We operate uncrewed boats that gather weather, water and camera data offshore, and hire them to survey customers.
We need a solar-powered uncrewed surface vessel that stays out for months and launches from an ordinary ramp.

1. Volume: 20 boats a year.
2. Payload: 75 kg of customers' equipment in two packages, held through a knock-down of 3 g.
3. Speed: 8 knots at the top.
4. Energy: 2 knots day and night on sunlight alone, where a day brings the equivalent of five hours of full sun, and 48 hours at 2 knots without sun.
5. Capsize: it comes upright from any position, with or without payload, and without power.
6. Size: at most 4.5 m long and 1.0 m wide over everything, with 0.6 m draft laden.
7. Mass: 100 kg ready for sea, without payload.
8. Hazards: kelp, ropes and driftwood. It must be able to rest and lean on a ramp without harm to its propulsion or steering.
9. Instruments it must take: a weather station for a 38 mm tube, clear above all antennas; a depth transducer for a 51 mm hole; a water sonde with an M16 stud; cameras with M24 bodies, looking four ways; antennas and a navigation light with M12 studs.
10. Electrics: below 60 V, protected to IP67. A stop within reach of a chase boat astern cuts propulsion and steering, but leaves radios and lights on.
11. Service: the propulsion unit is changed ashore with hand tools within an hour.
12. Climate: salt water, and surfaces from −20 to 70 °C in the sun.
13. Cost: aim for 40,000 dollars a boat in parts and labour, and 40,000 dollars for all tooling.

We are a small boatbuilder with joinery, machining, sheet-metal, plastics and electronics workshops. Subcontractors supply castings, mouldings, composites, welding and coatings.

# The design

## What the sea and the ramp ask for

- **Payload:** 37.5 kg on each of two trays at 3 g lifts with 1.10 kN.
- **Rudder:** 0.062 m² × ½ × 1025 × 4.1² × a lift coefficient of 1.1 gives about 600 N hard over at 8 knots.
- **Propeller:** I allow 350 N of thrust from rest.
- **Ramp:** the laden boat weighs about 190 kg. If a third of that leans on the keel's foot, 326 mm below the hull, the root carries 200 N m.
- **Energy:** instruments, computers and the motor's contactor draw 33 W, or 36 W through a converter. Propulsion at 2 knots takes about 26 W, an estimate still to be tested. Together that is 62 W, or 1.49 kWh a day, with everything on.

## Righting, steering and shells

| Question | Chosen | Rejected | Reason |
|---|---|---|---|
| Hulls | one | two | within 1.0 m of width, two hulls are narrow, and they also float steadily upside down |
| Righting | hollow arch at the stern, assisted by ballast on trips without payload | ballast keel alone | 25 kg of ballast would take a quarter of the mass limit |
| Steering | fixed motor pod and rudder | swivelling pod | the motor's cable would have to twist, and the pod would be harder to change |
| Shells | thermoformed ASA | carbon and glass laminate | laminate is lighter, but each boat costs days of skilled lay-up |

The arch displaces roughly 80 litres: a crown of 0.43 m × 0.07 m², and 25 litres in each leg. Upside down, it lifts the stern with up to 80 kg. It also carries cameras and antennas above the solar panels.

The cost aim decides the shells. Their sides and ends lean, so they leave simple plugs. The price is mass.

## Stiffness for soft shells

The hull is 4 mm thick and the deck 3.5 mm. Four plywood bulkheads, two spruce stringers and three deck beams stiffen them. Formed shells vary, so each bulkhead stands in a 4 mm gap of filled adhesive.

Each shell's edge is bonded into a rebated flange. Forty-four M5 bolts join the flanges over 5 mm spacers, which set the squeeze of an 8 mm foam seal. The deck can therefore come off again.

Three panels give 300 W. The two over the hatches lie on carbon strips, while the ASA deck grows with heat. At the farthest screw, 735 mm × 0.0001 × 45 °C is 3.3 mm. The screws' slots allow 3.5 mm each way, which is too tight even if the panels are mounted at about 25 °C, so the slots must be made longer.

## A propeller behind a guard

A 200 mm propeller with 100 mm pitch advances 5.0 m/s at 3,000 rpm. Eight knots is 4.1 m/s, which leaves 18% slip. The gearless motor gives 3.6 N m there, or 1.1 kW. At 65% efficiency that is about 170 N of thrust.

The stator is bonded into an aluminium pod, which the sea cools. Two ball bearings each take thrust one way. Two lip seals enclose a grease chamber, with a leak probe behind them.

The keel is a 25 mm phenolic plate. Its shoe runs under propeller and rudder, 14 mm below the blade tips; the guard at their sides isn't in the model yet. Eight M8 bolts join the keel to the hull: 200 N m over half the keel's thickness gives 2.0 kN each if all share alike, without counting the bond. Those nearest the foot take more, so their pull, and what their threads bear in the laminate's edge, have to be worked out.

## Steering with force to spare

The 600 N acts 175 mm below the middle of the lower bush. That puts 105 N m into the 20 mm stock, or 134 MPa, against a yield of about 205 MPa for 316.

With the water force up to 15 mm off the axis, the blade needs 9 N m. Bush friction adds about 4. A 350 N actuator on an 85 mm tiller gives 23 N m hard over. Full travel uses 97 of its 100 mm stroke, and its screw locks itself.

## Power, heat and leads

A 3.5 kWh battery sits on a tray on the stringers, between the two payload trays. Each panel has its own charger on the 48 V bus.

Two bought IP67 containers hold power and control electronics. The motor controller sits on an aluminium plug through the bottom, which leads its heat into the sea. Leads from deck fittings end in plugs. The sensor lead runs inside an arch leg, through a sealed socket at the foot, so the arch stays buoyant if the hull floods.

The stop on the stern hatch has two poles. One opens the motor's contactor and the other the rudder's supply.

## Materials at twenty boats a year

| Pieces | Material | Process | What it asks of the shape |
|---|---|---|---|
| Hull, deck, arch base | ASA | thermoformed, trimmed, drilled | leaning walls, round corners |
| Arch | HDPE | rotomoulded | even wall, welded bosses |
| Flanges, hatch frames and covers | ASA | routed | flat faces |
| Keel | phenolic laminate | routed, painted | one plate |
| Bulkheads, beds, floors | plywood | routed, epoxy varnished | flat outlines |
| Stringers, deck beams, rudder floor | spruce | routed, epoxy varnished | straight pieces |
| Pod | aluminium 6061-T6 | turned, milled | bored after welding |
| Pod strut | aluminium 6063-T6 | sawn extrusion, welded | one hollow section |
| Shaft, rudder stock | stainless 316 | turned, ground | plain steps |
| Trays, chassis, brackets, lid | aluminium 5052-H32 | laser-cut, some bent | one thickness each |
| Sensor box | acetal | milled | open top |

Only the arch needs a closed mould. Bearings, shaft seals, motor, actuator, battery, panels, instruments and all electronics but one interface board are bought.

## Building it and getting back in

Bond beds and floors into the hull, and bolt the keel through them. Set stringers and bulkheads, then fit the through-hull parts, pod and steering. Trays, battery, containers and harness follow. The deck arrives with its arch and is bolted down. Sensor box, plugs, hatch covers and panels come last.

To change the pod, remove the propeller guard, the aft panel and one hatch cover. Then pull one plug and undo four M8 bolts. The 400 mm battery can only pass a 356 mm hatch tilted, which is to be tested; if it does not pass, the deck must come off.

## Check against the brief

| Target | Verdict |
|---|---|
| 20 a year | not shown: forming plugs, one rotomould and programmed cutting suit it, but the workshops' hours for each boat have to be added up |
| 75 kg payload at 3 g | to be tested; 276 N on each tray screw |
| 8 knots | to be tested, above all laden |
| 2 knots on sunlight | missed with everything on: 1.5 kWh in, before charging losses, against 1.49 out without steering and payload power; running the camera computer only ten minutes an hour, and with it the depth transducer and sonde, saves 0.25 kWh; the autopilot keeps to this as a rule, which leaves 0.26 kWh for losses, steering and payload; hot cells and charging, at about 15%, take 0.23 of that; the last 0.03 is about 1 W, while the payload sockets alone are allotted 18 W, so payload power must be rationed or panel area added, and the balance is to be tested with the propeller guard on |
| 48 h without sun | to be tested; 3.5 kWh / 62 W = 56 h with everything on |
| Months at sea | not shown: wear of the shaft seals, loss of zinc and fouling have to be worked out for the longest trip |
| Self-righting | to be tested by capsizing, with and without payload; missed without payload in a beam wind, which at 7 m/s could hold it on its side |
| 4.5 × 1.0 m | met: 3.89 × 0.89 m, with arch and reflector |
| 0.6 m draft laden | to be tested; estimated at 0.48 m |
| 100 kg | missed: about 114 kg, plus the ballast and the propeller guard |
| Kelp, ropes, driftwood and ramp | missed: the shoe runs under propeller and rudder, but a rope can still reach the propeller from the side, so a removable guard must close both sides, and carry the leaning boat, as the blade tips only just clear a ramp that touches shoe and bilge; the strength, spacing and drag of its bars have to be worked out together, and then tested |
| Instruments | interfaces met: a 38 mm mast, a 51 mm hole in the hull, 16.5 mm for the sonde's M16, M24 ports in all four walls of the sensor box and 12.5 mm holes for the M12 studs; height met: on a 170 mm mast the weather station's lower edge would lie about 45 mm below the tip of the VHF whip on the deck, so the mast is 230 mm long and lifts that edge 15 mm clear of the whip, for slightly more windage |
| Below 60 V, IP67 | voltage met, at 54.6 V on charge; IP67 met by the rudder actuator too, perhaps at a higher price: it sits inside the hull, where IP66 would not cover flooding; pod and sensor box to be leak-tested |
| Stop | circuit met; reach from astern, 0.6 m in under the arch, to be tested |
| Pod change in an hour | to be timed |
| −20 to 70 °C | panel slots not shown: even with the panels mounted between 23 and 27 °C, they leave at most 0.2 mm for drilling and for the ASA's true growth, so they must be longer, under wider washers; the rest to be tested |
| Cost | not costed; formed shells, routed frames and a single closed mould serve it, but parts, labour and tooling must be priced before release |

The weakest point is stiffness in wind without payload. I estimate a righting moment of 100 N m at 30 degrees, but only 35 N m at 80. A steady beam wind of about 13 m/s could lay the boat over, and 7 m/s could hold it there until it swings or a wave lifts it. Payload low in the trays helps. For trips without it, ballast on the keel's foot must assist the arch; how much has to be worked out, and it adds to the 114 kg. The model below has neither this ballast nor the propeller guard, and no boat should be built from it before both are in. The extra 14 kg is what I pay for shells without lay-up. Would you accept that, or pay for laminated shells, whose saving I have yet to work out? The ballast is needed with either.

design.py (build123d, millimetres) builds the pieces and their assembly, and ends with product, the parts list, where each made piece names the folder of its shop programs. Part 1 of 5:

FILE: design.py
import math
from collections import namedtuple
from functools import cache

from build123d import *

# x runs from the bow to the stern, port is -y, and z = 0 is the underside of the keel shoe.

# ---------------------------------------------------------------- Sheer and flange
LENGTH = 3556
SHEER_AT_BOW, SHEER_FALL = 626, 1.25  # the sheer is one plane, on which the shells are trimmed
PLAN = [(95, 54), (640, 21), (1630, 6.2), (12200, 0), (7100, -6.4)]  # the flange's edge from the stem aft: radius, heading at its end
FLANGE_OUT, FLANGE_WIDE, FLANGE_T = 30, 46, 10
FLANGE_REBATE, REBATE_GLUE, FLANGE_CORNER, FLANGE_ROUND = 6.15, 0.15, 30, 4
REBATE_PLAY = 2.5  # takes the formed shells' scatter; methacrylate adhesive fills the rebate and is coved 10 up inside the shell
FLANGE_JOINT = 1780  # x at which the fore and aft flanges butt
SEAL_T, SEAL_GAP, SEAL_WIDE = 8, 5, 28
SPACER_D = 10  # a spacer round each bolt sets the squeeze
FLANGE_TOP = SEAL_GAP / 2 + FLANGE_T
RIM = FLANGE_TOP - FLANGE_REBATE + REBATE_GLUE  # the shells' edges lie this far from the sheer
BOLT_INSET = 14
FLANGE_BOLT_RUNS = (55, 190, 390, 620, 860, 1100, 1480, 1700, 1900, 2010, 2260, 2520, 2780, 3010, 3260, 3380, 3480, 3580, 3680)  # along the edge from the stem
TRANSOM_BOLT_Y = range(-220, 221, 88)
EYE_RUNS, EYE_SPAN = (1345, 3135), 38

# ---------------------------------------------------------------- Hull
HULL_T = 4
HULL_EDGE = 22  # radius round the transom
KEEL_LINE, RUN_START, RUN_ANGLE, RUN_BLEND = 326, 2220, 2.75, 290  # the bottom is level, then rises in a straight run
FOREFOOT = 1120  # from the stem head to where the stem meets the level bottom
# Guide lines of the topside, the bilge, the floor and the flat keel plank.
# x on the sheer; then for each line its share of the sheer's breadth; then the depth of the first two as a share of the hull's
HULL_ROWS = [(30, 0.70, 0.48, 0.34, 0.20, 0.45, 0.85), (500, 0.78, 0.62, 0.42, 0.23, 0.48, 0.86), (1300, 0.90, 0.86, 0.56, 0.30, 0.56, 0.90), (2200, 0.94, 0.94, 0.66, 0.34, 0.62, 0.96), (3700, 0.95, 0.93, 0.70, 0.36, 0.62, 0.98)]
HULL_SWEEP = (0.09, 0.24, 0.52, 1)  # how far each line starts aft of the stem head, as a share of the forefoot

# ---------------------------------------------------------------- Deck
DECK_T, DECK_EDGE = 3.5, 18
DECK_H = 184  # above the sheer, aft
DECK_KNUCKLES = ((2330, 4000), (980, 4500))  # x and radius of the two bends in the deck's top
FOREDECK_SLOPE = 7.45
STERN_FLAT, STERN_LEAN, TRANSOM_LEAN = 3040, 15, 5  # aft of this x the deck's sides are plane
DECK_LEAN = [(30, 12), (400, 19), (1030, 23), (1700, 28), (2370, 27), (2750, 21), (STERN_FLAT, STERN_LEAN)]  # x, tumblehome
DECK_BEAM_X, DECK_BEAM = (595, 1215, 2225), (18, 40)  # divide the bays between the bulkheads and flank the hatches

# ---------------------------------------------------------------- Arch and its base
BASE_T, BASE_GAP, BASE_PLAY, BASE_EDGE = 3.2, 0.2, 0.8, 12  # it seats on the deck's top; the glue in its walls and tighter corners takes up the shells' scatter
BASE_LOW, BASE_KNEE, BASE_FRONT_TOP, BASE_FRONT_LOW = 25, 170, 3070, 3158
ARCH_T, ARCH_TOP, ARCH_FOOT_ROUND = 4, 882, 11
# Guide sections from the crown to beyond a foot: outer y and height, inner y and height, front x, back x, fall of the outer face, thickness at the back
ARCH_ROWS = [(60, ARCH_TOP, 60, 722, 3308, 3867, 0, 76), (160, ARCH_TOP, 140, 722, 3308, 3867, 0, 76), (215, ARCH_TOP, 215, 722, 3308, 3867, 0, 76), (305, 812, 258, 662, 3286, 3830, 0.04, 76),
             (382, 585, 322, 522, 3240, 3730, 0.04, 62), (410, 355, 336, 358, 3203, 3622, 0.08, 50), (388, 150, 316, 205, 3176, 3525, 0.2, 56), (300, 0, 215, 108, 3154, 3468, 0.35, 62), (150, -125, 40, 30, 3129, 3423, 0.35, 66)]
FOOT_PLATE_T = 6
FOOT_PLATE = [(-162, 185, 24), (-10, 185, 300), (172, 134, 30), (172, 82, 30), (66, 36, 300), (-86, 36, 150), (-162, 102, 90)]  # aft and up on the deck's side, radius
FOOT_BOLTS, FOOT_DUCT = [(-116, 154), (-78, 96), (62, 90), (122, 108), (50, 133), (-55, 154)], (-8, 118)
INSERT_FLANGE, INSERT_BODY, INSERT_THREAD = (30, 2), (20, 16), 15  # blind HDPE bosses with a steel core, spin-welded into the feet and the crown from outside
FOOT_SEAL, FOOT_SEAL_T, FOOT_SEAL_PLAY = (16, 23), 9, 0.5  # a foam ring, from and to this far round the bolts
FOOT_SCREWS = [(-114, 74), (-36, 46), (36, 47), (108, 63)]
FOOT_BACKER_T, FOOT_BACKER_EDGE = 6, 12
DUCT_D = 20

# ---------------------------------------------------------------- Fasteners and fits
PITCH = {3: 0.5, 4: 0.7, 5: 0.8, 6: 1, 8: 1.25, 12: 1.75, 16: 1.5, 22: 1.5, 24: 1.5, 40: 1.5, 50: 1.5, 51: 2, 63: 1.5}
CLEAR = {3: 3.4, 4: 4.5, 5: 5.5, 6: 6.6, 8: 9, 12: 12.5, 16: 16.5, 24: 24.5, 40: 40.5, 50: 50.5, 63: 63.5}
ACROSS_FLATS = {4: 7, 5: 8, 6: 10, 8: 13, 12: 18, 16: 24, 24: 30, 40: 46, 50: 60, 63: 75}
SOCKET = {3: 2.5, 4: 3, 5: 4, 6: 5, 8: 6}
CAP_HEAD = {3: 5.5, 4: 7, 5: 8.5, 6: 10, 8: 13}
SUNK_HEAD = 2.24  # ISO 10642, times the thread
WASHER_T, PENNY_T, WHIP_WASHER_T, THICK_WASHER_T, PANEL_WASHER_T = 1.6, 2, 3, 3, 1
FLANGE_NUT = {5: (11.8, 7.1), 6: (14.2, 9.1)}  # DIN 6926: across the flange, height
GASKET_T, GASKET_GAP = 2.4, 1.6  # closed-cell EPDM, free and squeezed; a groove or a frame sets the gap, and every cover seats hard
GASKET_WIDE, GASKET_GROOVE = 7, 8
CORD, GROOVE_DEEP, GROOVE_WIDE = 2.5, 2, 3  # O-rings
M12_TAIL, M12_FACE, M12_DEEP, M12_PLUG = 15, 4, 9, 50  # circular connectors IEC 61076-2, with an M16 panel thread
POLE_D, POLE_H, POLE_PLUG = 22, 14, 42  # touch-safe sockets and their plugs
BACKER_T = 5
BED = 0.05  # glue line of all that is bonded to the hull
CABLE_BEND = 3.4  # times the cable's diameter

# ---------------------------------------------------------------- Deck fittings
HATCH_X, HATCH_D, HATCH_CLEAR, HATCH_FRAME = (1470, 1990, 2645), 416, 356, 444  # over battery, containers and pod, under the panels
HATCH_T, HATCH_FRAME_T, HATCH_SEAL_CIRCLE, HATCH_SCREW_CIRCLE = 5, 15, 369, 392
HATCH_INSERT, HATCH_COUNTERBORE = (5, 8), (9, 2.4)  # heat-set inserts in the frame, and flat seats for the screws' heads in the cover
FINGER_NOTCH, FINGER_SCOOP = (28, 12), (32, 16, 6)  # two notches in a cover's rim, over hollows in the frame, outside the gasket
STERN_HATCH_X, STERN_HATCH = 3331, (278, 444, 6)
STERN_PORT_Y, STERN_PORT_D, STERN_FRAME_T, STERN_SEAL = 100, 180, 18, (220, 394, 40)
STERN_SCREWS = [(x, y) for x in (-125, 125) for y in (-208, -104, 0, 104, 208)] + [(x, y) for x in (-42, 42) for y in (-208, 208)]
STOP_SWITCH, SWITCH_STUD = (-31, 130), 30
ISOLATOR, ISOLATOR_LONG, INLET, INLET_LONG = (-254, 60), 55, (-268, 124), 34  # aft and up on the deck's starboard side
# Panels: front and back x, half width; the cells' front and back x, half width; cells along and across, strips to a cell
PANELS = {"fore": (396, 984, 238, 415, 967, 230, 3, 3, 4), "middle": (1005, 2381, 293, 1025, 2367, 286, 10, 4, 1), "aft": (2417, 2995, 245, 2433, 2965, 228, 3, 3, 4)}
PANEL_T, CELL_T, CELL_GAP, CELL_CORNER, PANEL_SCREW_INSET = 2, 0.4, 2.5, 12, 10
STRIP_T, STRIP_WIDE = 2.5, 25  # strips close each panel's edges, and cross it over every frame: tape under the fore panel, and a stiff carrier under the two that cover hatches
PANEL_EDGE_SCREWS = (0.2, 0.5, 0.8)  # along the middle panel's cells
PANEL_SLOT = 11  # under the washers: the deck grows and shrinks with heat, and the carbon carriers do not
PANEL_TOP = STRIP_T + PANEL_T
SCREW_PAD = (30, 22, 10)
JUNCTION, JUNCTION_FORE, JUNCTION_AFT, JUNCTION_HOLE = (46, 32, 20), (986, 272), (2490, 278), 10
LEAD_H, LEAD_SPACING, PLUG = 12, 16, (18, 110)
PLUG_X, LEAD_BENDS = (994, 2390, 2410), (0, 64, 45)
RIBBON_ARCH, RIBBON_SPAN = 1 / 3, 24  # a ribbon arches up before a panel that slides in its slots: height to span, longest span
HANDLE_X, HANDLE_H, HANDLE_SPAN, HANDLE_HIGH, HANDLE_D, HANDLE_BEND = 288, 108, 194, 62, 20, 46
HANDLE_FOOT, HANDLE_BOLT_SPAN = (28, 72, 3), 50
HANDLE_BEAM = (76, 370, 420, 18)  # length, breadth forward and aft, thickness: takes the bow handle's pull to the deck's shoulders
EYE_HIGH, EYE_LEG, EYE_COLLAR, STEM_EYE_V, STEM_BLOCK = 42, 35, 12, 0.21, (70, 36, 22)
EYE_PLATE = (72, 16)
STEM_EYE_OUT, EYE_SEAL_T, EYE_SEAL_SQUEEZE = 2.6, 4, 0.3  # it stands on two rubber washers, which take up the stem's curve
WHIP, WHIP_LONG, WHIP_FERRULE, WHIP_RAKE, WHIP_STUD = (3133, 230), 945, 150, 2.5, 22
REFLECTOR_Y, REFLECTOR_D, REFLECTOR_LONG, REFLECTOR_RAKE = -172, 50, 560, 39  # the rake is from the transom
MOUNT_H, MOUNT_WIDE, MOUNT_SEAT, MOUNT_BOLTS, MOUNT_ROUND = 45, 44, (26, 145), (30, 70), 10
MOUNT_DOWEL, MOUNT_DOWEL_OUT = (12, 42), 22  # the upper bolt screws into a cross dowel, which is potted in its bore
BONDED_SEAL = (14, 8.7, 1)  # under the heads of the mount's bolts
VENT, OUTLET, OUTLET_LONG = (172, 130), (170, -45), 40  # y and height on the transom

# ---------------------------------------------------------------- Sensor box
BOX_X, BOX, BOX_CORNER, BOX_WALL, BOX_FLOOR = 3574, (408, 300, 68), 20, 13, 10
BOX_PAD, BOX_DUCT = (340, 260, 3), (-31, 0)  # the inserts' flanges set the foam pad's squeeze
BOX_BOLTS = [(x, y) for x in (-140, 140) for y in (-100, 100)] + [(BOX_DUCT[0], y) for y in (-34, 34)]  # two draw the crown up round the duct
LID_T, LID_SCREW_INSET, LID_GROOVE = 4, 5, 10  # the O-ring's middle lies inside the screws
LID_SCREWS = [(x, side * (BOX[1] / 2 - LID_SCREW_INSET)) for x in (-108, -36, 36, 108) for side in (-1, 1)] + [(end * (BOX[0] / 2 - LID_SCREW_INSET), y) for end in (-1, 1) for y in (-96, -32, 32, 96)]
PORT_H, PORT_PITCH, PORT_SIDE_PITCH, PORT_THREAD, PORT_PLATE, PORT_SCREWS, PANE_T = 34, 62, 84, 24, (60, 56), (40, 38), 2
PORT_GASKET_D = 35
PORT_WINDOW, PORT_THROAT, CAMERA_LONG = 30, 20, 52
CAMERA_THREAD, CAMERA_FLATS, CAMERA_NUT_T = 21, (19, 10), 5  # a spanner on its flats holds a camera level while its lock nut is tightened against the wall
BOX_VENT_AT = (-42, 52)  # along and up the port wall
BOX_POCKETS, BOX_POCKET_WIDE, BOX_POCKET_DEEP = ((-122, -55), (-8, 92)), 240, 5  # in the floor, between the bolts
HUB_X, HUB = 78, (116, 70, 44)
MAST_D, MAST_LONG, MAST_FOOT_D, MAST_FOOT_T, MAST_SOCKET, MAST_SCREW_CIRCLE = 38, 230, 76, 6, 20, 66
MAST_FLARE = (56, 42)
HEAD_AT, HEAD_TOP = 200, 399  # the weather head, above the lid and clear of the whip's tip
HEAD_COLLAR, HEAD_PEDESTAL = (52, 16), 10
ON_LID = {"light": (-138, 0), "black stub": (-75, 77), "white stub": (76, -62), "fin": (76, 77), "puck": (156, 0)}
STUD_LONG = 14

# ---------------------------------------------------------------- Keel
KEEL_T, KEEL_ROUND, SHOE_H, SHOE_END = 25, 10, 28, 3375
KEEL_EDGE = [(1080, 344, 0), (1480, 283, 3000), (2145, 240, 300), (2375, 63, 400), (2608, 0, 700)]  # x, z, radius
OPENING, POST_END = (2521, 3061), 3113
KEEL_BOLT_X = (1550, 1800, 2050, 2290, 2436, 2486, 3074, 3100)  # each passes a floor or a bed
KEEL_FLOOR, KEEL_FLOOR_T = 60, 18  # from stringer to stringer
POST_BED_X, POST_BED = 3074, (376, 150)  # over the keel's post, from the last bulkhead to the rudder floor, which it locates

# ---------------------------------------------------------------- Pod; z runs aft along the shaft from the housing's front
POD_X, POD_Z, POD_D, POD_LONG = 2632, 142, 80, 146
STATOR_D, STATOR_BORE, AIR_GAP, STACK, WINDING = 60, 43, 0.6, (16, 91), 4.5
POD_BORE, POD_SCREW_CIRCLE, POD_SCREW_GRIP, POD_SCALLOP, SPIGOT_PLAY = 56, 70, 6, 8, 0.04
NOSE_SPIGOT, TAIL_FROM, TAIL_END, TAIL_ROUND = 10, 132, 168, 20
NOSE_GROOVE, TAIL_GROOVE = 3, 138
BEARING_D, BEARING_WIDE, SHAFT_D, SHAFT_SEAL = 28, 8, 12, (12, 22, 7)  # 6001
SEAL_LAND, GREASE_RING = 11.95, (21.6, 17, 5)  # plunge-ground, with room for hard chrome; the ring keeps a grease chamber between the seals
LEAK_PROBE, LEAK_PROBE_AT = (10, 4, 16), 112
WAVE_WASHER, WAVE_ROOM, WAVE_SQUEEZE = (27, 21, 0.3), 1, 0.3  # takes up the shaft's end float
ROTOR_BORE, DRIVE_PIN_AT, DRIVE_PIN, SHAFT_END = 20, 174, (4, 24), 226
LOCK_NUT_M8, ANODE_GAP = (6.8, 2.4), 0.5
HUB_D, HUB_BORE, HUB_ROUND, PROPELLER_HUB, PIN_SLOT = 40, 12.05, 2, (170, 205), (30, 4.2)
# Radius, width, pitch and thickness of the blades' foils: 6% thick at seven tenths of the radius, and 60 MPa at the root at full thrust
BLADE_ROWS = [(13, 23, 72, 7), (22, 30, 84, 6.2), (32, 38, 94, 5.2), (50, 47, 100, 3.9), (70, 45, 100, 2.8), (86, 34, 100, 2), (95, 21, 100, 1.5), (100, 9, 100, 1.2)]
BLADE_AT, BLADE_CAMBER, BLADE_EDGE, BLADE_ROOT = 188, 0.015, 0.4, 3  # the camber as a share of the chord, the trailing edge's land, the fillet
STRUT, STRUT_AT, STRUT_FLAT = (105, 28, 145), 86, 37.4
STRUT_HOLLOW, POD_DUCT_AT, POD_DUCT_D, POD_GLAND_HOLE = (76, 14), 108, 12, 30  # the pod's plug passes the hole in the hull
PAD, PAD_CORNER, PAD_BOLTS = (150, 84), 16, (120, 56)
PAD_POCKET, PAD_FLOOR = (96, 38, 10), 13
POD_ANODE, POD_ANODE_Y, POD_ANODE_SEAT, POD_ANODE_SPAN = (110, 18, 16), 31, 10, 70  # under the pad, to starboard
PAD_GROOVE = 4  # from the edge to the middle of the O-ring

# ---------------------------------------------------------------- Rudder and steering
RUDDER_X, RUDDER_RANGE = 3200, 35
RUDDER_CHORD, RUDDER_LEAD, RUDDER_THICK, RUDDER_SPAN, RUDDER_HEEL = 200, 65, 28, 320, 110
RUDDER_TOP, STOCK_D, STOCK_PLAY, STOCK_ENDS, BLADE_PIN_Z, BLADE_PIN = 364.5, 20, 0.05, (205, 533), (220, 242, 264, 286), (5, 28)  # the pins lie low, where the stock bends least
BLADE_PIN_TIGHT = 0.03  # the stock's holes are reamed this much under the pins
TUBE_D, TUBE_ENDS, TUBE_FLANGE, TUBE_SCREW_CIRCLE, TUBE_SEAT = 44, (368, 510), (68, 8), 56, (100, 12)
TUBE_PLAY, TUBE_GLUE, STEERING_SHIM, STEERING_SLOT, STEERING_BOLT_HOLE = 2, 0.3, 3, 6, 10  # seat and plate follow the tube before they are fixed
BUSH_D, BUSH_LONG, BUSH_FLANGE, STOCK_SEAL = 35, 22, 3, (20, 35, 7)
BUSH_TIGHT, BUSH_PLAY = 0.08, 0.15  # the bore closes when pressed in, and swells in water
TILLER, TILLER_T, TILLER_WIDE, TILLER_HUB, TILLER_EAR, TILLER_SLIT = 85, 16, 22, 42, (36, 26), 4
KEY, KEY_LONG, KEY_SEAT, KEY_WAY, MAGNET = 6, 14, 3.5, 2.8, (6, 2.5)  # DIN 6885; the magnet is poled across its diameter
STEERING_T, STEERING_Y, STEERING_END, STEERING_DROP, STEERING_BOLT_Y = 4, (-82, 105), 88, 60, (-55, 10, 75)
FLOOR_AT, FLOOR_T, FLOOR_WIDE, FLOOR_SCREW_Y = 75, 25, (230, 440), (-68, -42, 50, 85)  # takes the rudder's side load into the hull
POST_D, STOP_RADIUS, STOP_ANGLE = 20, 58, 37
ACTUATOR_IN, ACTUATOR_STROKE, ACTUATOR_EYE, ACTUATOR_MOTOR_OFF = 205, 100, 20, 38
BRACKET_T, BRACKET_WIDE, BRACKET_WEB, BRACKET_FOOT, BRACKET_HIGH, SENSOR_T = 2, 36, -48, -68, 41, 8
CLIP_LONG, CLIP_FOOT, CLIP_WALL = 9, 24, 2  # bonded clips keep three leads and the bilge hose out of the steering gear
STOP_LEAD, ANGLE_LEAD, ARCH_LEAD = 5, 4, 9  # diameters
DECK_CLIP_X, PLATE_CLIP_X, SILL_CLIP_Y = 3130, -75, (170, 205)  # under the deck, ahead of the stock, and in the last bulkhead's starboard window

# ---------------------------------------------------------------- Inside the hull
BULKHEAD_T = 9
BOND_GAP = 4  # round each bulkhead: filled adhesive takes up the formed shells' scatter, 2.5 either way
BULKHEADS = {900: (140, 565, 220, 240), 1730: (168, 565, 280, 260), 2340: (168, 550, 280, 300), 2880: (150, 605, 240, 170)}  # x: its windows' y, z, width, height
LIMBER_R, LIMBER_Y = 16, [(0,), (-155, 0, 155), (-155, 0, 155), (-150, 150)]  # waterways on the hull's bottom, through each bulkhead from the bow aft
LIMBER_X = (1200, 1480, 1680, 1980, 2220)  # and through the stringers, ahead of each keel floor
STRINGER_Y, STRINGER_WIDE, STRINGER_TOP = 100, 25, 400
TRAY_X, TRAY_T, TRAY_HIGH, TRAY_LIP, TRAY_SCREW_X = (1109, 1345, 1581), 2, 28, 250, 75
TRAY_WINDOW = (130, 130, 20)  # between the stringers
BATTERY, BATTERY_POLES, BATTERY_PORTS, STRAP_Y = (220, 400, 150), ((70, -100), (70, -60)), ((70, 60), (70, 100)), 160  # minus, plus; data, charge
CASE_X, CASE_Y, CASE, CASE_LID, CASE_WALL, CASE_END = 2040, 128, (400, 236, 110), 20, 3, 6
CASE_EARS, CASE_LID_SCREWS, CASE_BOSSES, CASE_BOSS_H, RAIL = (424, 212), (380, 216), (340, 180), 9, (40, 500)
CHASSIS, MODULE_EAR, TERMINAL_H = (360, 200, 2), 10, 8
MODULES = {"charger": (120, 60, 30), "fuse block": (100, 50, 30), "converter": (100, 55, 25), "motor controller": (110, 55, 28), "contactor": (36, 44, 30),
           "autopilot": (80, 50, 20), "computer": (100, 80, 32), "modem": (90, 44, 25), "transceiver": (90, 44, 28)}
POWER_LAYOUT = [("charger", 60, 65), ("charger", -90, 0), ("charger", -90, -65), ("fuse block", 50, 0), ("converter", -95, 65), ("contactor", 120, -62)]
CONTROL_LAYOUT = [("autopilot", -105, 65), ("computer", -105, -25), ("modem", 30, -74), ("transceiver", 30, 74)]
BOARD_X, BOARD, BOARD_HOLES, STANDOFF_H = 60, (120, 90, 1.6), (110, 80), 10
BOARD_CORNER, BOARD_PLUG_X, BOARD_PLUG_H = 3, 48, 12
BOARD_PLUG_Y = {"link": 22, "autopilot": 2, "computer": -14, "links": -28, "actuator": -30, "angle": -12, "stop": 8, "pump": 30}
# The containers' entries: end wall, y, z, and the gland or kind of socket in it
POWER_ENTRIES = {"fore solar": (-1, -54, 88, "power"), "minus": (-1, -10, 88, "gland"), "link": (-1, 54, 88, "power"), "motor plus": (1, -72, 88, "gland"), "motor minus": (1, -36, 88, "gland"),
                 "plus": (1, 0, 88, "pole"), "port solar": (1, 36, 88, "power"), "starboard solar": (1, 72, 88, "power")}
CONTROL_ENTRIES = {"link": (-1, 18, 88, "power"), "battery": (-1, 60, 88, "signal"), "fore payload": (-1, -84, 88, "payload"), "aft payload": (-1, -50, 88, "payload"),
                   "actuator": (1, -45, 62, "signal"), "angle": (1, -15, 62, "signal"), "stop": (1, 15, 62, "signal"), "pump": (1, 45, 62, "signal"),
                   "arch": (1, -80, 92, "signal"), "transducer": (1, -40, 92, "signal"), "sonde": (1, 0, 92, "signal"), "motor": (1, 40, 92, "signal"), "whip": (1, 80, 92, "coax")}
TRANSDUCER, TRANSDUCER_D = (2450, -62), 51
WELL, WELL_D, WELL_BORE, WELL_HIGH, WELL_FLANGE, WELL_THREAD = (2450, 62), 60, 42, 149, (80, 4), (63, 32)  # a through-hull whose top lies above the waterline
WELL_CAP_T, WELL_SPIGOT, WELL_PLAY, WELL_GROOVE, SONDE_LONG, SONDE_STUD = 6, 9, 0.1, 6, 165, 25  # the sonde's tip stands 25 below the hull, in the stream
COOLER, COLD_PLUG_D, COLD_PLUG_FLANGE, COLD_PLUG_PROUD, COLD_SCREW_CIRCLE, HEAT_PLATE = (2568, -66), 50, (84, 5), 3, 32, (140, 62, 6)  # lead the motor controller's heat into the sea
COLD_NUT_T, COLD_SEAL, COLD_CORD, COLD_GROOVE = 10, 60, 3.5, (5, 2.7)  # the plug is a through-hull: a nut draws its flange, with an O-ring of this bore, against the bottom
POD_SOCKET_X = 36  # on the motor controller
BOND_ON_PLATE, BOND_ON_BACKER, LUG, LUG_BARREL, LOCK_WASHER_T = (62, 21), (-55, 0), (8, 0.8), (5, 7, 16), 0.5  # the bonding lead's ends; the barrel's diameter, from and to
PUMP, PUMP_D, PUMP_BARB, BARB_D, HOSE_D, HOSE_ON = (2380, 0), 64, (50, 40), 13, 16, 18  # on the hull itself, in the sump between the keel bulkhead and the pod's bed
POD_BED_X, POD_BED = 2638, (472, 240)  # from the sump to the last bulkhead, under the pod's and the aft keel bolts


def sin(degrees):
    return math.sin(math.radians(degrees))


def cos(degrees):
    return math.cos(math.radians(degrees))


def tan(degrees):
    return math.tan(math.radians(degrees))


SHEER = Plane(origin=(0, 0, SHEER_AT_BOW), x_dir=(cos(SHEER_FALL), 0, -sin(SHEER_FALL)), z_dir=(sin(SHEER_FALL), 0, cos(SHEER_FALL)))
TOPSIDE = SHEER.location  # the shells and all that stands on deck are drawn from the sheer
UP, DOWN = (Align.CENTER, Align.CENTER, Align.MIN), (Align.CENTER, Align.CENTER, Align.MAX)
FLIP = Rot(180, 0, 0)


def to_port(p):
    return Vector(p.X, -p.Y, p.Z)


def fair(rows, x):
    """The values at x on smooth curves through rows of (x, values...), level at both ends."""
    x = min(max(x, rows[0][0]), rows[-1][0])
    k = max(i for i in range(len(rows) - 1) if rows[i][0] <= x)
    step = rows[k + 1][0] - rows[k][0]
    t = (x - rows[k][0]) / step
    slope = lambda i, c: (rows[i + 1][c] - rows[i - 1][c]) / (rows[i + 1][0] - rows[i - 1][0]) * step if 0 < i < len(rows) - 1 else 0
    return [(1 + 2 * t) * (1 - t) ** 2 * rows[k][c] + t * (1 - t) ** 2 * slope(k, c) + t * t * (3 - 2 * t) * rows[k + 1][c] + t * t * (t - 1) * slope(k + 1, c) for c in range(1, len(rows[0]))]


def plan_at(run, inset=0):
    """The point that lies inset from the starboard edge, run along it from the stem (port if negative), and the way outward."""
    left, point, heading = abs(run), Vector(), 90
    outward = lambda a: Vector(-sin(a), cos(a))
    for radius, end in PLAN:
        turn = min(math.degrees(left / radius), heading - end)
        point += (outward(heading - turn) - outward(heading)) * radius
        left, heading = left - math.radians(turn) * radius, heading - turn
    point += Vector(cos(heading), sin(heading)) * left - outward(heading) * inset
    return (point, outward(heading)) if run >= 0 else (to_port(point), to_port(outward(heading)))


PLAN_RUNS = [0]
for (radius, end), (_, start) in zip(PLAN, [(0, 90), *PLAN]):
    PLAN_RUNS.append(PLAN_RUNS[-1] + radius * math.radians(start - end))


def run_to(x):
    """How far along the edge a place on its straight aft part lies."""
    return PLAN_RUNS[-1] + (x - plan_at(PLAN_RUNS[-1])[0].X) / cos(PLAN[-1][1])


def stations(end, count):
    """Runs from the stem to end, close together at the bow."""
    return [end * (0.1 * k / count + 0.9 * (k / count) ** 2) for k in range(count + 1)]


@cache
def plan(inset):
    """The boat's outline, inset from the flange's edge."""
    at = lambda run: plan_at(run, inset)[0]
    knee = at(PLAN_RUNS[-1])
    corner = Vector(LENGTH - inset, knee.Y + (LENGTH - inset - knee.X) * tan(PLAN[-1][1]))
    with BuildSketch() as outline:
        with BuildLine():
            ThreePointArc(at(-PLAN_RUNS[1]), at(0), at(PLAN_RUNS[1]))
            for a, b in zip(PLAN_RUNS[1:], PLAN_RUNS[2:]):
                for side in (1, -1):
                    ThreePointArc(at(side * a), at(side * (a + b) / 2), at(side * b))
            Polyline(knee, corner, to_port(corner), to_port(knee))
        make_face()
        fillet(outline.vertices().group_by(Axis.X)[-1], FLANGE_CORNER if inset < FLANGE_OUT / 2 else DECK_EDGE - 2)
    return outline.face()


def bottom(x):
    """Height of the hull's underside on the keel plank."""
    past = x - RUN_START + RUN_BLEND / 2
    return KEEL_LINE + tan(RUN_ANGLE) * (0 if past < 0 else past ** 2 / (2 * RUN_BLEND) if past < RUN_BLEND else x - RUN_START)


def hull_point(run, v):
    """A point of the hull's skin: v is 0 on the rim and 1 on the edge of the keel plank."""
    rim = plan_at(run, FLANGE_OUT)[0] - Vector(0, 0, RIM)
    *shares, topside, bilge = fair(HULL_ROWS, rim.X)
    lag = FOREFOOT * max(0, 1 - (rim.X - FLANGE_OUT) / 2600) ** 2
    keel_x = rim.X + lag
    depth = lambda x: SHEER.to_local_coords(Vector(x, 0, bottom(keel_x) + (bottom(keel_x + 1) - bottom(keel_x)) * (x - keel_x)))
    guides = [rim]
    for share, sweep, deep in zip(shares, HULL_SWEEP, (topside, bilge, 1, 1)):
        floor = depth(rim.X + lag * sweep)
        guides.append(Vector(rim.X + (floor.X - rim.X) * deep, rim.Y * share, rim.Z + (floor.Z - rim.Z) * deep))
    return sum((p * (math.comb(4, k) * v ** k * (1 - v) ** (4 - k)) for k, p in enumerate(guides)), Vector())


def hull_inward(run, v):
    return (hull_point(run, v + 0.001) - hull_point(run, v - 0.001)).cross(hull_point(run + 0.5, v) - hull_point(run - 0.5, v)).normalized()


@cache
def hull_body(wall, above):
    """The hull as a solid, wall inside its skin, carried on to a height above the rim."""
    runs, end = stations(run_to(LENGTH + 60), 48), LENGTH + 50
    skin = lambda run, v: hull_point(run, v) + hull_inward(run, v) * wall
    lines = [[skin(run, k / 16) for run in runs] for k in range(17)]
    ways = [skin(run, -0.01) - skin(run, 0.01) for run in runs]
    for height in (above / 2, above):
        lines.insert(0, [skin(run, 0) + way * ((height - RIM - skin(run, 0).Z) / way.Z) for run, way in zip(runs, ways)])
    halves = []
    for line in lines:
        last = line[-1] - line[-2]
        points = [*line[:-1], line[-1] + last * ((end - line[-1].X) / last.X)]
        first = Vector(0, (line[1].Y - line[0].Y) / runs[1], 0)
        halves.append(Edge.make_spline(points, [first, last / (runs[-1] - runs[-2])], parameters=runs, scale=False))
    starboard = Shell.make_loft([Wire([half]) for half in halves]).face()
    port = starboard.mirror(Plane.XZ)
    stem, *between, aft = starboard.edges().sort_by(Axis.X)
    plank, top = ShapeList(between).sort_by(Axis.Z)
    decks = [Face.make_surface_from_curves(edge, edge.mirror(Plane.XZ)) for edge in (top, plank, aft)]
    solid = Solid(Shell([starboard, port, *decks])).fix()
    with BuildPart() as body:
        add(solid)
        transom = Plane(origin=(LENGTH - FLANGE_OUT - wall / cos(TRANSOM_LEAN), 0, -RIM), z_dir=(cos(TRANSOM_LEAN), 0, -sin(TRANSOM_LEAN)))
        split(bisect_by=transom, keep=Keep.BOTTOM)
        fillet(body.faces().sort_by(Axis.X)[-1].edges().sort_by(Axis.Z)[:-1], HULL_EDGE - wall)
    return body.part


def deck_profile(lift):
    """The deck's top from the side, lift above its skin."""
    (aft, aft_r), (fore, fore_r) = DECK_KNUCKLES
    fore_h = DECK_H - (aft - fore) * tan(SHEER_FALL)
    raised = lambda x, h, a, b: Vector(x, 0, h) + Vector(-sin((a + b) / 2), 0, cos((a + b) / 2)) * (lift / cos((a - b) / 2))
    points = [raised(-60, fore_h - (fore + 60) * tan(FOREDECK_SLOPE), FOREDECK_SLOPE, FOREDECK_SLOPE), raised(fore, fore_h, FOREDECK_SLOPE, SHEER_FALL), raised(aft, DECK_H, SHEER_FALL, 0), raised(LENGTH + 60, DECK_H, 0, 0)]
    with BuildLine() as line:
        FilletPolyline(*points, radius=[fore_r + lift, aft_r + lift])
    return line.wire()


@cache
def on_deck(x, y=0, lift=0):
    """A place on the deck's top, with z square to it."""
    line = deck_profile(0)
    point = line.intersect(Plane.YZ.offset(x))[0].center()
    way = line.tangent_at(point)
    way *= math.copysign(1, way.X)
    return Plane(origin=point + Vector(0, y, 0), x_dir=way, z_dir=way.cross(Vector(0, 1, 0))).location * Pos(0, 0, lift)


@cache
def deck_body(grow, low=-25, edge=DECK_EDGE, lift=None):
    """The deck as a solid, grow outside its skin, or lift at the top."""
    runs = stations(run_to(STERN_FLAT), 44)
    runs = [-run for run in runs[:0:-1]] + runs

    def level(h):
        points = []
        for run in runs:
            lean = fair(DECK_LEAN, plan_at(run, FLANGE_OUT)[0].X + 10 * (abs(run) == runs[-1]))[0]
            points.append(plan_at(run, FLANGE_OUT + (h - RIM) * tan(lean) - grow / cos(lean))[0] + Vector(0, 0, h))
        way = Vector(cos(PLAN[-1][1]), sin(PLAN[-1][1]))
        transom = LENGTH - FLANGE_OUT - (h - RIM) * tan(TRANSOM_LEAN) + grow / cos(TRANSOM_LEAN)
        corner = points[-1] + way * ((transom - points[-1].X) / way.X)
        return Edge.make_spline(points, [-to_port(way), way], parameters=runs, scale=False), [points[-1], corner, to_port(corner), points[0]]

    (bow, stern), (upper_bow, upper_stern) = levels = level(low), level(DECK_H + 12)
    faces = [Face.make_surface_from_curves(bow, upper_bow)] + [Face(Wire.make_polygon([*stern[k:k + 2], *upper_stern[k:k + 2][::-1]])) for k in range(3)]
    faces += [Face(Wire([curve, *Wire.make_polygon(points, close=False).edges()])) for curve, points in levels]
    top = deck_profile(grow if lift is None else lift)
    ends = top.vertices().sort_by(Axis.X)
    sky = Face(Wire([*top.edges(), *Wire.make_polygon([ends[0], (ends[0].X, 0, 300), (ends[-1].X, 0, 300), ends[-1]], close=False).edges()]))
    with BuildPart() as body:
        add(Solid(Shell(faces)).fix())
        extrude(sky, amount=500, both=True, mode=Mode.SUBTRACT)
        across = lambda e: e.bounding_box().size.X < 1 and e.center().X < STERN_FLAT - 100
        seam = lambda e: e.bounding_box().min.Z < low + 1 and e.center().X < LENGTH - 150
        fillet([e for e in body.edges() if e.bounding_box().max.Z > low + 1 and not across(e) and not seam(e)], edge + grow)
    return body.part


def weights(t):
    """A uniform cubic B-spline's four weights."""
    return [(1 - t) ** 3 / 6, (3 * t ** 3 - 6 * t * t + 4) / 6, (-3 * t ** 3 + 3 * t * t + 3 * t + 1) / 6, t ** 3 / 6]


@cache
def arch_net():
    """The guide points of the arch: a foil with a flat outer face at each row, port foot to starboard foot."""
    net = []
    for outer_y, outer_h, inner_y, inner_h, front, back, fall, tail in ARCH_ROWS:
        chord, thick = back - front, math.hypot(outer_y - inner_y, outer_h - inner_h)
        high = 1 - fall
        low = max(high - tail / thick, 0)
        foil = [(back, high - 0.1), (back, low + 0.05), (back - 45, low), (front + 0.7 * chord, 0.45 * low), (front + 0.42 * chord, 0), (front + 0.27 * chord, 0), (front + 48, 0), (front, 0.1), (front, high - 0.08),
                (front + 42, 1 - 0.5 * fall), (front + 0.22 * chord, 1), (front + 0.42 * chord, 1), (front + 0.7 * chord, 1 - 0.3 * fall), (back - 45, 1 - 0.85 * fall)]
        net.append([Vector(x, inner_y + (outer_y - inner_y) * t, inner_h + (outer_h - inner_h) * t) for x, t in foil])
    return [[to_port(p) for p in row] for row in net[::-1]] + net


def arch_point(u, v):
    net = arch_net()
    i, j = min(max(math.floor(u), 0), len(net) - 4), math.floor(v)
    return sum((net[i + a][(j + b) % len(net[0])] * (p * q) for a, p in enumerate(weights(u - i)) for b, q in enumerate(weights(v - j))), Vector())


def stern_side(side, out):
    """The plane of the deck's side at the stern, out from its skin; x runs aft and z outward."""
    point, way = plan_at(side * run_to(3330), FLANGE_OUT)
    normal = way * cos(STERN_LEAN) + Vector(0, 0, sin(STERN_LEAN))
    return Plane(origin=point + Vector(0, 0, RIM) + normal * out, x_dir=(cos(PLAN[-1][1]), side * sin(PLAN[-1][1]), 0), z_dir=normal)


BASE_OUT, BASE_TOP = BASE_PLAY + BASE_T, BASE_GAP + BASE_T
FOOT_OUT = BASE_OUT + FOOT_PLATE_T


@cache
def arch_body(wall):
    """The arch as a solid, wall inside its skin."""
    net, sections = arch_net(), []
    for k in range(3 * (len(net) - 3) + 1):
        u, points = k / 3, []
        for v in (j / 3 for j in range(3 * len(net[0]))):
            inward = (arch_point(u + 0.001, v) - arch_point(u - 0.001, v)).cross(arch_point(u, v + 0.001) - arch_point(u, v - 0.001)).normalized()
            points.append(arch_point(u, v) + inward * wall)
        if k in (0, 3 * (len(net) - 3)):
            end = Plane(origin=arch_point(u, 4), x_dir=(1, 0, 0), z_dir=(arch_point(u, 10) - arch_point(u, 4)).cross(Vector(1, 0, 0)))
            points = [p.project_to_plane(end) for p in points]
        ring = points * 2
        way = lambda j: (ring[j + 1] - ring[j - 1]) * (2 / 3) - (ring[j + 2] - ring[j - 2]) / 12
        sections.append(Wire([Edge.make_spline(ring[a:b + 1], [way(a), way(b)], parameters=list(range(b - a + 1)), scale=False) for a, b in ((6, 22), (22, 33), (33, 6 + len(points)))]))
    saddle = Wire.make_polygon([stern_side(side, FOOT_OUT + wall).intersect(Axis((3000, 0, h), (0, 1, 0))) for side, h in ((1, -100), (1, 260), (-1, 260), (-1, -100))])
    taper = Wire.make_polygon([stern_side(side, FOOT_OUT + wall).intersect(Axis((3700, 0, h), (0, 1, 0))) for side, h in ((1, -100), (1, 260), (-1, 260), (-1, -100))])
    with BuildPart() as body:
        add(Solid.make_loft(sections))
        loft([Face(saddle), Face(taper)], ruled=True, mode=Mode.SUBTRACT)
        fillet([e for foot in body.faces().sort_by(Axis.Z)[:2] for e in foot.edges()], ARCH_FOOT_ROUND - wall)
    return body.part


# ================================================================ Places
UPRIGHT = Rot(90, 0, 0)  # pieces that are cut lying flat and stand fore and aft


def lifted(places, h):
    return [place * Pos(0, 0, h) for place in places]


def under(places, h):
    """The same places h further down, facing the other way."""
    return [place * Pos(0, 0, -h) * FLIP for place in places]


def seen_from(frame, places):
    return [frame.inverse() * place for place in places]


def on(frame, points, z=0):
    return [frame * Pos(x, y, z) for x, y in points]


def spots(points, z=0):
    return on(Pos(), points, z)


def corners(length, width):
    return [(x * length / 2, y * width / 2) for x in (-1, 1) for y in (-1, 1)]


def circle(d, count):
    return [(d / 2 * cos(360 * (k + 0.5) / count), d / 2 * sin(360 * (k + 0.5) / count)) for k in range(count)]


def on_plank(x, y=0, lift=0):
    """A place on the underside of the keel plank, with z square to it and into the hull."""
    return Pos(x, y, bottom(x)) * Rot(0, -math.degrees(math.atan(bottom(x + 0.5) - bottom(x - 0.5))), 0) * Pos(0, 0, lift)


def on_transom(y, h, out=0):
    """A place on the transom of the deck, or of the hull if h is negative: x across, y up and z outward."""
    lean = math.copysign(TRANSOM_LEAN, h)
    origin = (LENGTH - FLANGE_OUT - (abs(h) - RIM) * tan(TRANSOM_LEAN), y, h)
    return Plane(origin=origin, x_dir=(0, 1, 0), z_dir=(cos(lean), 0, sin(lean))).location * Pos(0, 0, out)


def at_foot(side, points, out):
    return [stern_side(side, out).location * Pos(x, -side * up) for x, up in points]


def at_feet(points, out):
    return at_foot(-1, points, out) + at_foot(1, points, out)


def foot_plates(out, t):
    """One flat plate serves both sides: to starboard it lies turned over."""
    return [stern_side(-1, out).location, stern_side(1, out + t).location * FLIP]


def on_flange(run):
    point, way = plan_at(run, BOLT_INSET)
    return Plane(origin=point, x_dir=(way.Y, -way.X, 0), z_dir=(0, 0, 1)).location


def legs(places, span):
    return [place * Pos(side * span / 2, 0) for place in places for side in (-1, 1)]


def panel_screws(panel):
    front, back, half, cells_front, cells_back = PANELS[panel][:5]
    along = [front + PANEL_SCREW_INSET, back - PANEL_SCREW_INSET] + [cells_front + share * (cells_back - cells_front) for share in PANEL_EDGE_SCREWS if panel == "middle"]
    return [on_deck(x, side * (half - PANEL_SCREW_INSET)) for x in along for side in (-1, 1)]


def on_box_wall(turn, along):
    """A port of the sensor box; the front wall is at 180 degrees."""
    return Rot(0, 0, turn) * Plane(origin=(BOX[turn % 180 // 90] / 2, along, PORT_H), x_dir=(0, 1, 0), z_dir=(1, 0, 0)).location


def on_case_wall(end, y, z):
    return Plane(origin=(end * CASE[0] / 2, y, z), x_dir=(0, 1, 0), z_dir=(end, 0, 0)).location


def module_screws(layout):
    return [(x + end * (MODULES[kind][0] + MODULE_EAR) / 2, y) for kind, x, y in layout for end in (-1, 1)]


# From the sheer
FLANGE_BOLTS = [on_flange(side * run) for run in FLANGE_BOLT_RUNS for side in (-1, 1)] + [Pos(LENGTH - BOLT_INSET, y) for y in TRANSOM_BOLT_Y]
SIDE_EYES = [on_flange(side * run) for run in EYE_RUNS for side in (-1, 1)]
STEM_EYE = Plane(origin=hull_point(0, STEM_EYE_V), x_dir=hull_inward(0, STEM_EYE_V).cross(Vector(0, 1, 0)), z_dir=-hull_inward(0, STEM_EYE_V)).location
HATCHES = [on_deck(x) for x in HATCH_X]
PANEL_PLACES = {panel: on_deck((sizes[0] + sizes[1]) / 2) for panel, sizes in PANELS.items()}
PANEL_SCREWS = [place for panel in PANELS for place in panel_screws(panel)]
JUNCTIONS = [on_deck(JUNCTION_FORE[0], side * JUNCTION_FORE[1]) * Rot(0, 0, -side * 90) for side in (-1, 1)] + [on_deck(JUNCTION_AFT[0], side * JUNCTION_AFT[1]) * Rot(0, 0, 180) for side in (-1, 1)]
BOW_HANDLE, STERN_HANDLE = on_deck(HANDLE_X) * Rot(0, 0, 90), on_transom(0, HANDLE_H)
HANDLE_BOLTS = corners(HANDLE_SPAN, HANDLE_BOLT_SPAN)
STERN_DECK = on_deck(STERN_HATCH_X)
ISOLATOR_PLACE, INLET_PLACE = at_foot(1, [ISOLATOR, INLET], 0)
MOUNT = on_transom(REFLECTOR_Y, MOUNT_H, BASE_OUT) * Rot(0, -90, 0)
MOUNT_BOLT_PLACES = [Pos(0, up, 0) * Rot(0, -90, 0) for up in MOUNT_BOLTS]  # on the mount's seat, facing into the boat
MOUNT_DOWEL_PLACE = Pos(MOUNT_DOWEL_OUT, MOUNT_BOLTS[1])
MOUNT_TOP = Plane(origin=(*MOUNT_SEAT, 0), x_dir=(0, 0, 1), z_dir=(sin(REFLECTOR_RAKE), cos(REFLECTOR_RAKE), 0)).location
CROWN = Pos(BOX_X, 0, ARCH_TOP)
ARCH_INSERTS = under(at_feet(FOOT_BOLTS, FOOT_OUT), 0) + on(CROWN, BOX_BOLTS)

# In the sensor box
HUB_SCREWS = [(HUB_X + 30, side * (HUB[1] + MODULE_EAR) / 2) for side in (-1, 1)]
SPEAKER_PORT, NIGHT_PORT, *FRONT_PORTS = [on_box_wall(180, (k - 1.5) * PORT_PITCH) for k in range(4)]  # from starboard to port
CAMERA_PORTS = [FRONT_PORTS[0], *[on_box_wall(turn, 0) for turn in (270, 0, 90)]]
WINDOW_PORTS = [*CAMERA_PORTS, NIGHT_PORT]
SPARE_PORTS = [FRONT_PORTS[1], on_box_wall(270, -PORT_SIDE_PITCH), on_box_wall(0, -PORT_PITCH), on_box_wall(0, PORT_PITCH), on_box_wall(90, PORT_SIDE_PITCH)]
PORTS = [*WINDOW_PORTS, SPEAKER_PORT, *SPARE_PORTS]
BOX_VENT = on_box_wall(270, BOX_VENT_AT[0]) * Pos(0, BOX_VENT_AT[1] - PORT_H)
PORT_SCREW_PLACES = [place for port in PORTS for place in on(port, corners(*PORT_SCREWS))]

# From the keel shoe
POD = Plane(origin=(POD_X, 0, POD_Z), x_dir=(0, 1, 0), z_dir=(1, 0, 0)).location
STRUT_FOOT = Pos(POD_X + STRUT_AT, 0, POD_Z + STRUT_FLAT)
STRUT_HEAD = STRUT_FOOT * Pos(0, 0, STRUT[2])
POD_DUCT = (POD_DUCT_AT - STRUT_AT, 0)
POD_ANODE_PLACE, POD_ANODE_SCREWS = Pos(0, POD_ANODE_Y) * FLIP, [(end * POD_ANODE_SPAN / 2, 0) for end in (-1, 1)]  # on the pad
POD_SEAT, POD_GLAND = on_plank(POD_X + STRUT_AT), on_plank(POD_X + POD_DUCT_AT)
POD_BOLTS = on(POD_SEAT, corners(*PAD_BOLTS))
KEEL_BOLTS = [on_plank(x) for x in KEEL_BOLT_X]
BED_BOLTS = [bolt for bolt in KEEL_BOLTS if abs(bolt.position.X - POD_BED_X) < POD_BED[0] / 2]
POST_BOLTS = [bolt for bolt in KEEL_BOLTS if abs(bolt.position.X - POST_BED_X) < POST_BED[0] / 2]
FLOOR_BOLTS = [bolt for bolt in KEEL_BOLTS if bolt.position.X < POD_BED_X - POD_BED[0] / 2]
POST_BED_PLACE, KEEL_FLOOR_TOP = on_plank(POST_BED_X, 0, HULL_T + BED), HULL_T + BED + KEEL_FLOOR_T
POD_BED_PLACE, BED_TOP = on_plank(POD_BED_X, 0, HULL_T + BED), HULL_T + BED + BULKHEAD_T
STOCK = Pos(RUDDER_X, 0, 0)
STEERING_TOP, TILLER_Z = TUBE_ENDS[1] - TUBE_FLANGE[1], TUBE_ENDS[1] + BUSH_FLANGE
STEERING_FRONT = max(BULKHEADS) + BULKHEAD_T / 2 + STEERING_SHIM - RUDDER_X

STEERING_BOLTS = [Pos(STEERING_FRONT + STEERING_T, y, -STEERING_DROP * 2 / 3) * Rot(0, 90, 0) for y in STEERING_BOLT_Y]
FLOOR_SCREWS = [(FLOOR_AT, y) for y in FLOOR_SCREW_Y]
STOP_SWING = STOP_ANGLE + math.degrees(math.asin((TILLER_WIDE + POST_D) / 2 / STOP_RADIUS))
POSTS = [(-ACTUATOR_IN - ACTUATOR_STROKE / 2, TILLER)] + [(side * STOP_RADIUS * sin(STOP_SWING), STOP_RADIUS * cos(STOP_SWING)) for side in (-1, 1)]
POST_H = TILLER_Z + TILLER_T - STEERING_TOP
BRACKET_SCREWS, SENSOR_SCREWS = [(x, BRACKET_FOOT) for x in (-10, 10)], [(x, 0) for x in (-11, 11)]
CLAMP_SCREW = Pos(-TILLER_EAR[0] + 9, TILLER_EAR[1] / 2, TILLER_T / 2) * Rot(-90, 0, 0)
TRAY_SCREWS = corners(2 * TRAY_SCREW_X, 2 * STRINGER_Y)
RAIL_X = [CASE_X + end * CASE_EARS[0] / 2 for end in (-1, 1)]
RAIL_TAPS = [(0, side * CASE_Y + ear * CASE_EARS[1] / 2) for side in (-1, 1) for ear in (-1, 1)]
BOARD_SCREWS = [(BOARD_X + x, y) for x, y in corners(*BOARD_HOLES)]


# ================================================================ Holes
Holes = namedtuple("Holes", "places d depth tapped sunk", defaults=(False, 0))  # each goes down the z of its place


def pilot_depth(holes):
    return holes.depth + 2 * PITCH[holes.d] * holes.tapped if holes.tapped else holes.depth


def drill(*sets):
    """Cuts sets of holes in the piece in work. Under a thread the tap drill goes two pitches deeper."""
    for holes in sets:
        with Locations(*holes.places):
            Cylinder(holes.d / 2, holes.depth, align=DOWN, mode=Mode.SUBTRACT)
            if holes.tapped:
                Cylinder((holes.d - PITCH[holes.d]) / 2, pilot_depth(holes), align=DOWN, mode=Mode.SUBTRACT)
            if holes.sunk:
                with Locations((0, 0, 1)):
                    Cone(holes.d / 2, holes.sunk / 2 + 1, (holes.sunk - holes.d) / 2 + 1, align=DOWN, mode=Mode.SUBTRACT)


def through(places, d, t):
    """Holes through a shell whose face is at the places."""
    return Holes(lifted(places, 2), d, t + 4)


def turned(outline):
    """A half section from (diameter, z) points; a third number is the radius of an arc that ends there."""
    with BuildSketch(Plane.XZ) as half:
        with BuildLine():
            for a, b in zip(outline, [*outline[1:], outline[0][:2]]):
                ends = (a[0] / 2, a[1]), (b[0] / 2, b[1])
                RadiusArc(*ends, b[2]) if len(b) > 2 else Line(*ends)
        make_face()
    return half.sketch


def rounded(points):
    """An outline from (x, y, corner radius) points."""
    with BuildSketch() as outline:
        Polygon(*[p[:2] for p in points], align=None)
        for x, y, radius in points:
            if radius:
                fillet(outline.vertices().sort_by_distance((x, y, 0))[0], radius)
    return outline.sketch


def folded(points, t):
    """The section of sheet t thick whose middle follows the points, bent at a radius of t."""
    with BuildSketch() as section:
        with BuildLine() as middle:
            FilletPolyline(*points, radius=1.5 * t)
        trace(middle.line, line_width=t)
    return section.sketch


def slice_of(body, plane):
    """The face in which a plane cuts a body that is drawn from the sheer."""
    return plane.to_local_coords(ShapeList((TOPSIDE * body).intersect(plane)).faces()[0])


# ================================================================ Shells and flanges
HULL_HOLES = [through(under(seen_from(TOPSIDE, places), 0), d, HULL_T) for places, d in (
    (KEEL_BOLTS + POD_BOLTS, CLEAR[8]), ([POD_GLAND], POD_GLAND_HOLE), ([on_plank(*TRANSDUCER)], TRANSDUCER_D), ([on_plank(*WELL)], CLEAR[WELL_THREAD[0]]),
    ([on_plank(*COOLER)], CLEAR[COLD_PLUG_D]), ([STOCK * Pos(0, 0, bottom(RUDDER_X))], TUBE_D + TUBE_PLAY))]
HULL_HOLES += [through(legs([STEM_EYE], EYE_SPAN), CLEAR[6], HULL_T + 1), through([on_transom(*OUTLET)], CLEAR[16], HULL_T)]


def make_hull():
    with BuildPart() as hull:
        add(hull_body(0, 20))
        add(hull_body(HULL_T, 35), mode=Mode.SUBTRACT)
        split(bisect_by=Plane.XY.offset(-RIM), keep=Keep.BOTTOM)
        drill(*HULL_HOLES)
    return hull.part


def stern_holes(out, t):
    """The holes that pass through the arch's base and the deck under it."""
    mount = under([MOUNT * place for place in MOUNT_BOLT_PLACES], -BASE_OUT)
    sets = ((at_feet(FOOT_BOLTS, 0) + mount, CLEAR[8]), (on(STERN_HANDLE, HANDLE_BOLTS), CLEAR[6]), (at_feet(FOOT_SCREWS, 0), CLEAR[4]), (at_feet([FOOT_DUCT], 0), DUCT_D),
            (on(STERN_DECK, STERN_SCREWS), CLEAR[5]), (on(STERN_DECK, [(0, -STERN_PORT_Y), (0, STERN_PORT_Y)]), STERN_PORT_D), ([on_deck(*WHIP)], CLEAR[16]), ([on_transom(*VENT)], CLEAR[12]))
    return [through(lifted(places, out), d, t) for places, d in sets]


DECK_HOLES = stern_holes(0, DECK_T) + [through(places, d, DECK_T) for places, d in (
    (HATCHES, HATCH_D), (PANEL_SCREWS, CLEAR[4]), (JUNCTIONS, JUNCTION_HOLE), (on(BOW_HANDLE, HANDLE_BOLTS), CLEAR[6]), ([ISOLATOR_PLACE], CLEAR[40]), ([INLET_PLACE], CLEAR[24]))]


def make_deck():
    with BuildPart() as deck:
        add(deck_body(0))
        add(deck_body(-DECK_T, -35), mode=Mode.SUBTRACT)
        split(bisect_by=Plane.XY.offset(RIM), keep=Keep.TOP)
        drill(*DECK_HOLES)
    return deck.part


def flange_holes(keep, t):
    here = lambda places: [place * Pos(0, 0, t) for place in places if (place.position.X > FLANGE_JOINT) == (keep == Keep.TOP)]
    return [Holes(here(FLANGE_BOLTS), CLEAR[5], t), Holes(here(legs(SIDE_EYES, EYE_SPAN)), CLEAR[6], t)]


def flange(keep):
    """Half of the rim that a shell is bonded into; turned over, it serves the other shell."""
    with BuildPart() as rim:
        extrude(plan(0), FLANGE_T, dir=(0, 0, 1))
        fillet(rim.faces().sort_by(Axis.Z)[-1].edges(), FLANGE_ROUND)
        extrude(Pos(0, 0, FLANGE_T - FLANGE_REBATE) * plan(FLANGE_OUT - REBATE_PLAY), FLANGE_REBATE, dir=(0, 0, 1), mode=Mode.SUBTRACT)
        extrude(plan(FLANGE_WIDE), FLANGE_T, dir=(0, 0, 1), mode=Mode.SUBTRACT)
        split(bisect_by=Plane.YZ.offset(FLANGE_JOINT), keep=keep)
        drill(*flange_holes(keep, FLANGE_T))
    return rim.part


def make_fore_flange():
    return flange(Keep.BOTTOM)


def make_aft_flange():
    return flange(Keep.TOP)


def flange_seal(keep):
    with BuildPart() as seal:
        extrude(plan(0), SEAL_T, dir=(0, 0, 1))
        extrude(plan(SEAL_WIDE), SEAL_T, dir=(0, 0, 1), mode=Mode.SUBTRACT)
        split(bisect_by=Plane.YZ.offset(FLANGE_JOINT), keep=keep)
        drill(*[holes._replace(d=SPACER_D) for holes in flange_holes(keep, SEAL_T)])
    return seal.part


def make_fore_seal():
    return flange_seal(Keep.BOTTOM)


def make_aft_seal():
    return flange_seal(Keep.TOP)


BASE_FRONT = Plane(origin=(BASE_FRONT_LOW, 0, BASE_LOW), z_dir=(BASE_KNEE - BASE_LOW, 0, BASE_FRONT_LOW - BASE_FRONT_TOP))
BASE_HOLES = stern_holes(BASE_OUT, BASE_T)


def make_arch_base():
    with BuildPart() as base:
        add(deck_body(BASE_OUT, edge=BASE_EDGE, lift=BASE_TOP))
        split(bisect_by=Plane.YZ.offset(BASE_FRONT_TOP), keep=Keep.TOP)
        split(bisect_by=BASE_FRONT, keep=Keep.TOP)
        split(bisect_by=Plane.XY.offset(BASE_LOW), keep=Keep.TOP)
        add(deck_body(BASE_PLAY, edge=BASE_EDGE, lift=BASE_GAP), mode=Mode.SUBTRACT)
        drill(*BASE_HOLES)
    return base.part


ARCH_HOLES = [through(under(at_feet([FOOT_DUCT], FOOT_OUT), 0) + on(CROWN, [BOX_DUCT]), DUCT_D, ARCH_T), through(ARCH_INSERTS, INSERT_BODY[0], ARCH_T)]


def make_arch_insert():
    """Its body and flange melt into the wall. Its steel core seats on the spacer or the box, so that the bolt's preload passes by the plastic."""
    (flange, high), (body, deep) = INSERT_FLANGE, INSERT_BODY
    with BuildPart() as insert:
        add(spun((body - 3, -deep), (body, 3 - deep), (body, 0), (flange, 0), (flange, high)))
        drill(Holes(spots(CENTRE, high), 8, INSERT_THREAD), Holes(spots(circle(body - 5, 4), high), 2.5, 4))  # the four pockets take the welding tool
    return insert.part


def make_arch():
    with BuildPart() as arch:
        add(arch_body(0))
        add(arch_body(ARCH_T), mode=Mode.SUBTRACT)
        drill(*ARCH_HOLES)
    return arch.part


FOOT_SPACER_T = FOOT_PLATE_T - INSERT_FLANGE[1]
FOOT_PLATE_HOLES = [Holes(spots(FOOT_SCREWS, FOOT_PLATE_T), CLEAR[4], FOOT_PLATE_T)]
FOOT_BACKER_HOLES = [Holes(spots(points, FOOT_BACKER_T), d, FOOT_BACKER_T, True) for points, d in ((FOOT_SCREWS, 4), ([FOOT_DUCT], 16))]


def round_foot_bolts(margin, points=FOOT_BOLTS):
    with BuildSketch() as outline:
        Polygon(*points, align=None)
        offset(amount=margin)
    return outline.sketch


def make_foot_plate():
    with BuildPart() as plate:
        extrude(rounded(FOOT_PLATE), FOOT_PLATE_T, dir=(0, 0, 1))
        extrude(round_foot_bolts(FOOT_SEAL[1] + FOOT_SEAL_PLAY), FOOT_PLATE_T, dir=(0, 0, 1), mode=Mode.SUBTRACT)
        drill(*FOOT_PLATE_HOLES)
    return plate.part


def make_foot_spacer():
    """The hard seat inside the seal, on which the arch's inserts are bolted."""
    with BuildPart() as spacer:
        extrude(round_foot_bolts(FOOT_SEAL[0] - FOOT_SEAL_PLAY), FOOT_SPACER_T, dir=(0, 0, 1))
        drill(pierced(FOOT_BOLTS, CLEAR[8], FOOT_SPACER_T), pierced([FOOT_DUCT], DUCT_D, FOOT_SPACER_T))
    return spacer.part


def make_foot_seal():
    with BuildPart() as seal:
        extrude(round_foot_bolts(FOOT_SEAL[1]), FOOT_SEAL_T, dir=(0, 0, 1))
        extrude(round_foot_bolts(FOOT_SEAL[0]), FOOT_SEAL_T, dir=(0, 0, 1), mode=Mode.SUBTRACT)
    return seal.part


def make_foot_backer():
    with BuildPart() as backer:
        extrude(round_foot_bolts(FOOT_BACKER_EDGE, [FOOT_BOLTS[0], *FOOT_SCREWS, *FOOT_BOLTS[3:]]), FOOT_BACKER_T, dir=(0, 0, 1))
        drill(pierced(FOOT_BOLTS, CLEAR[8], FOOT_BACKER_T), *FOOT_BACKER_HOLES)
    return backer.part


# ================================================================ Keel and frames
KEEL_BLANK_TOP = 400
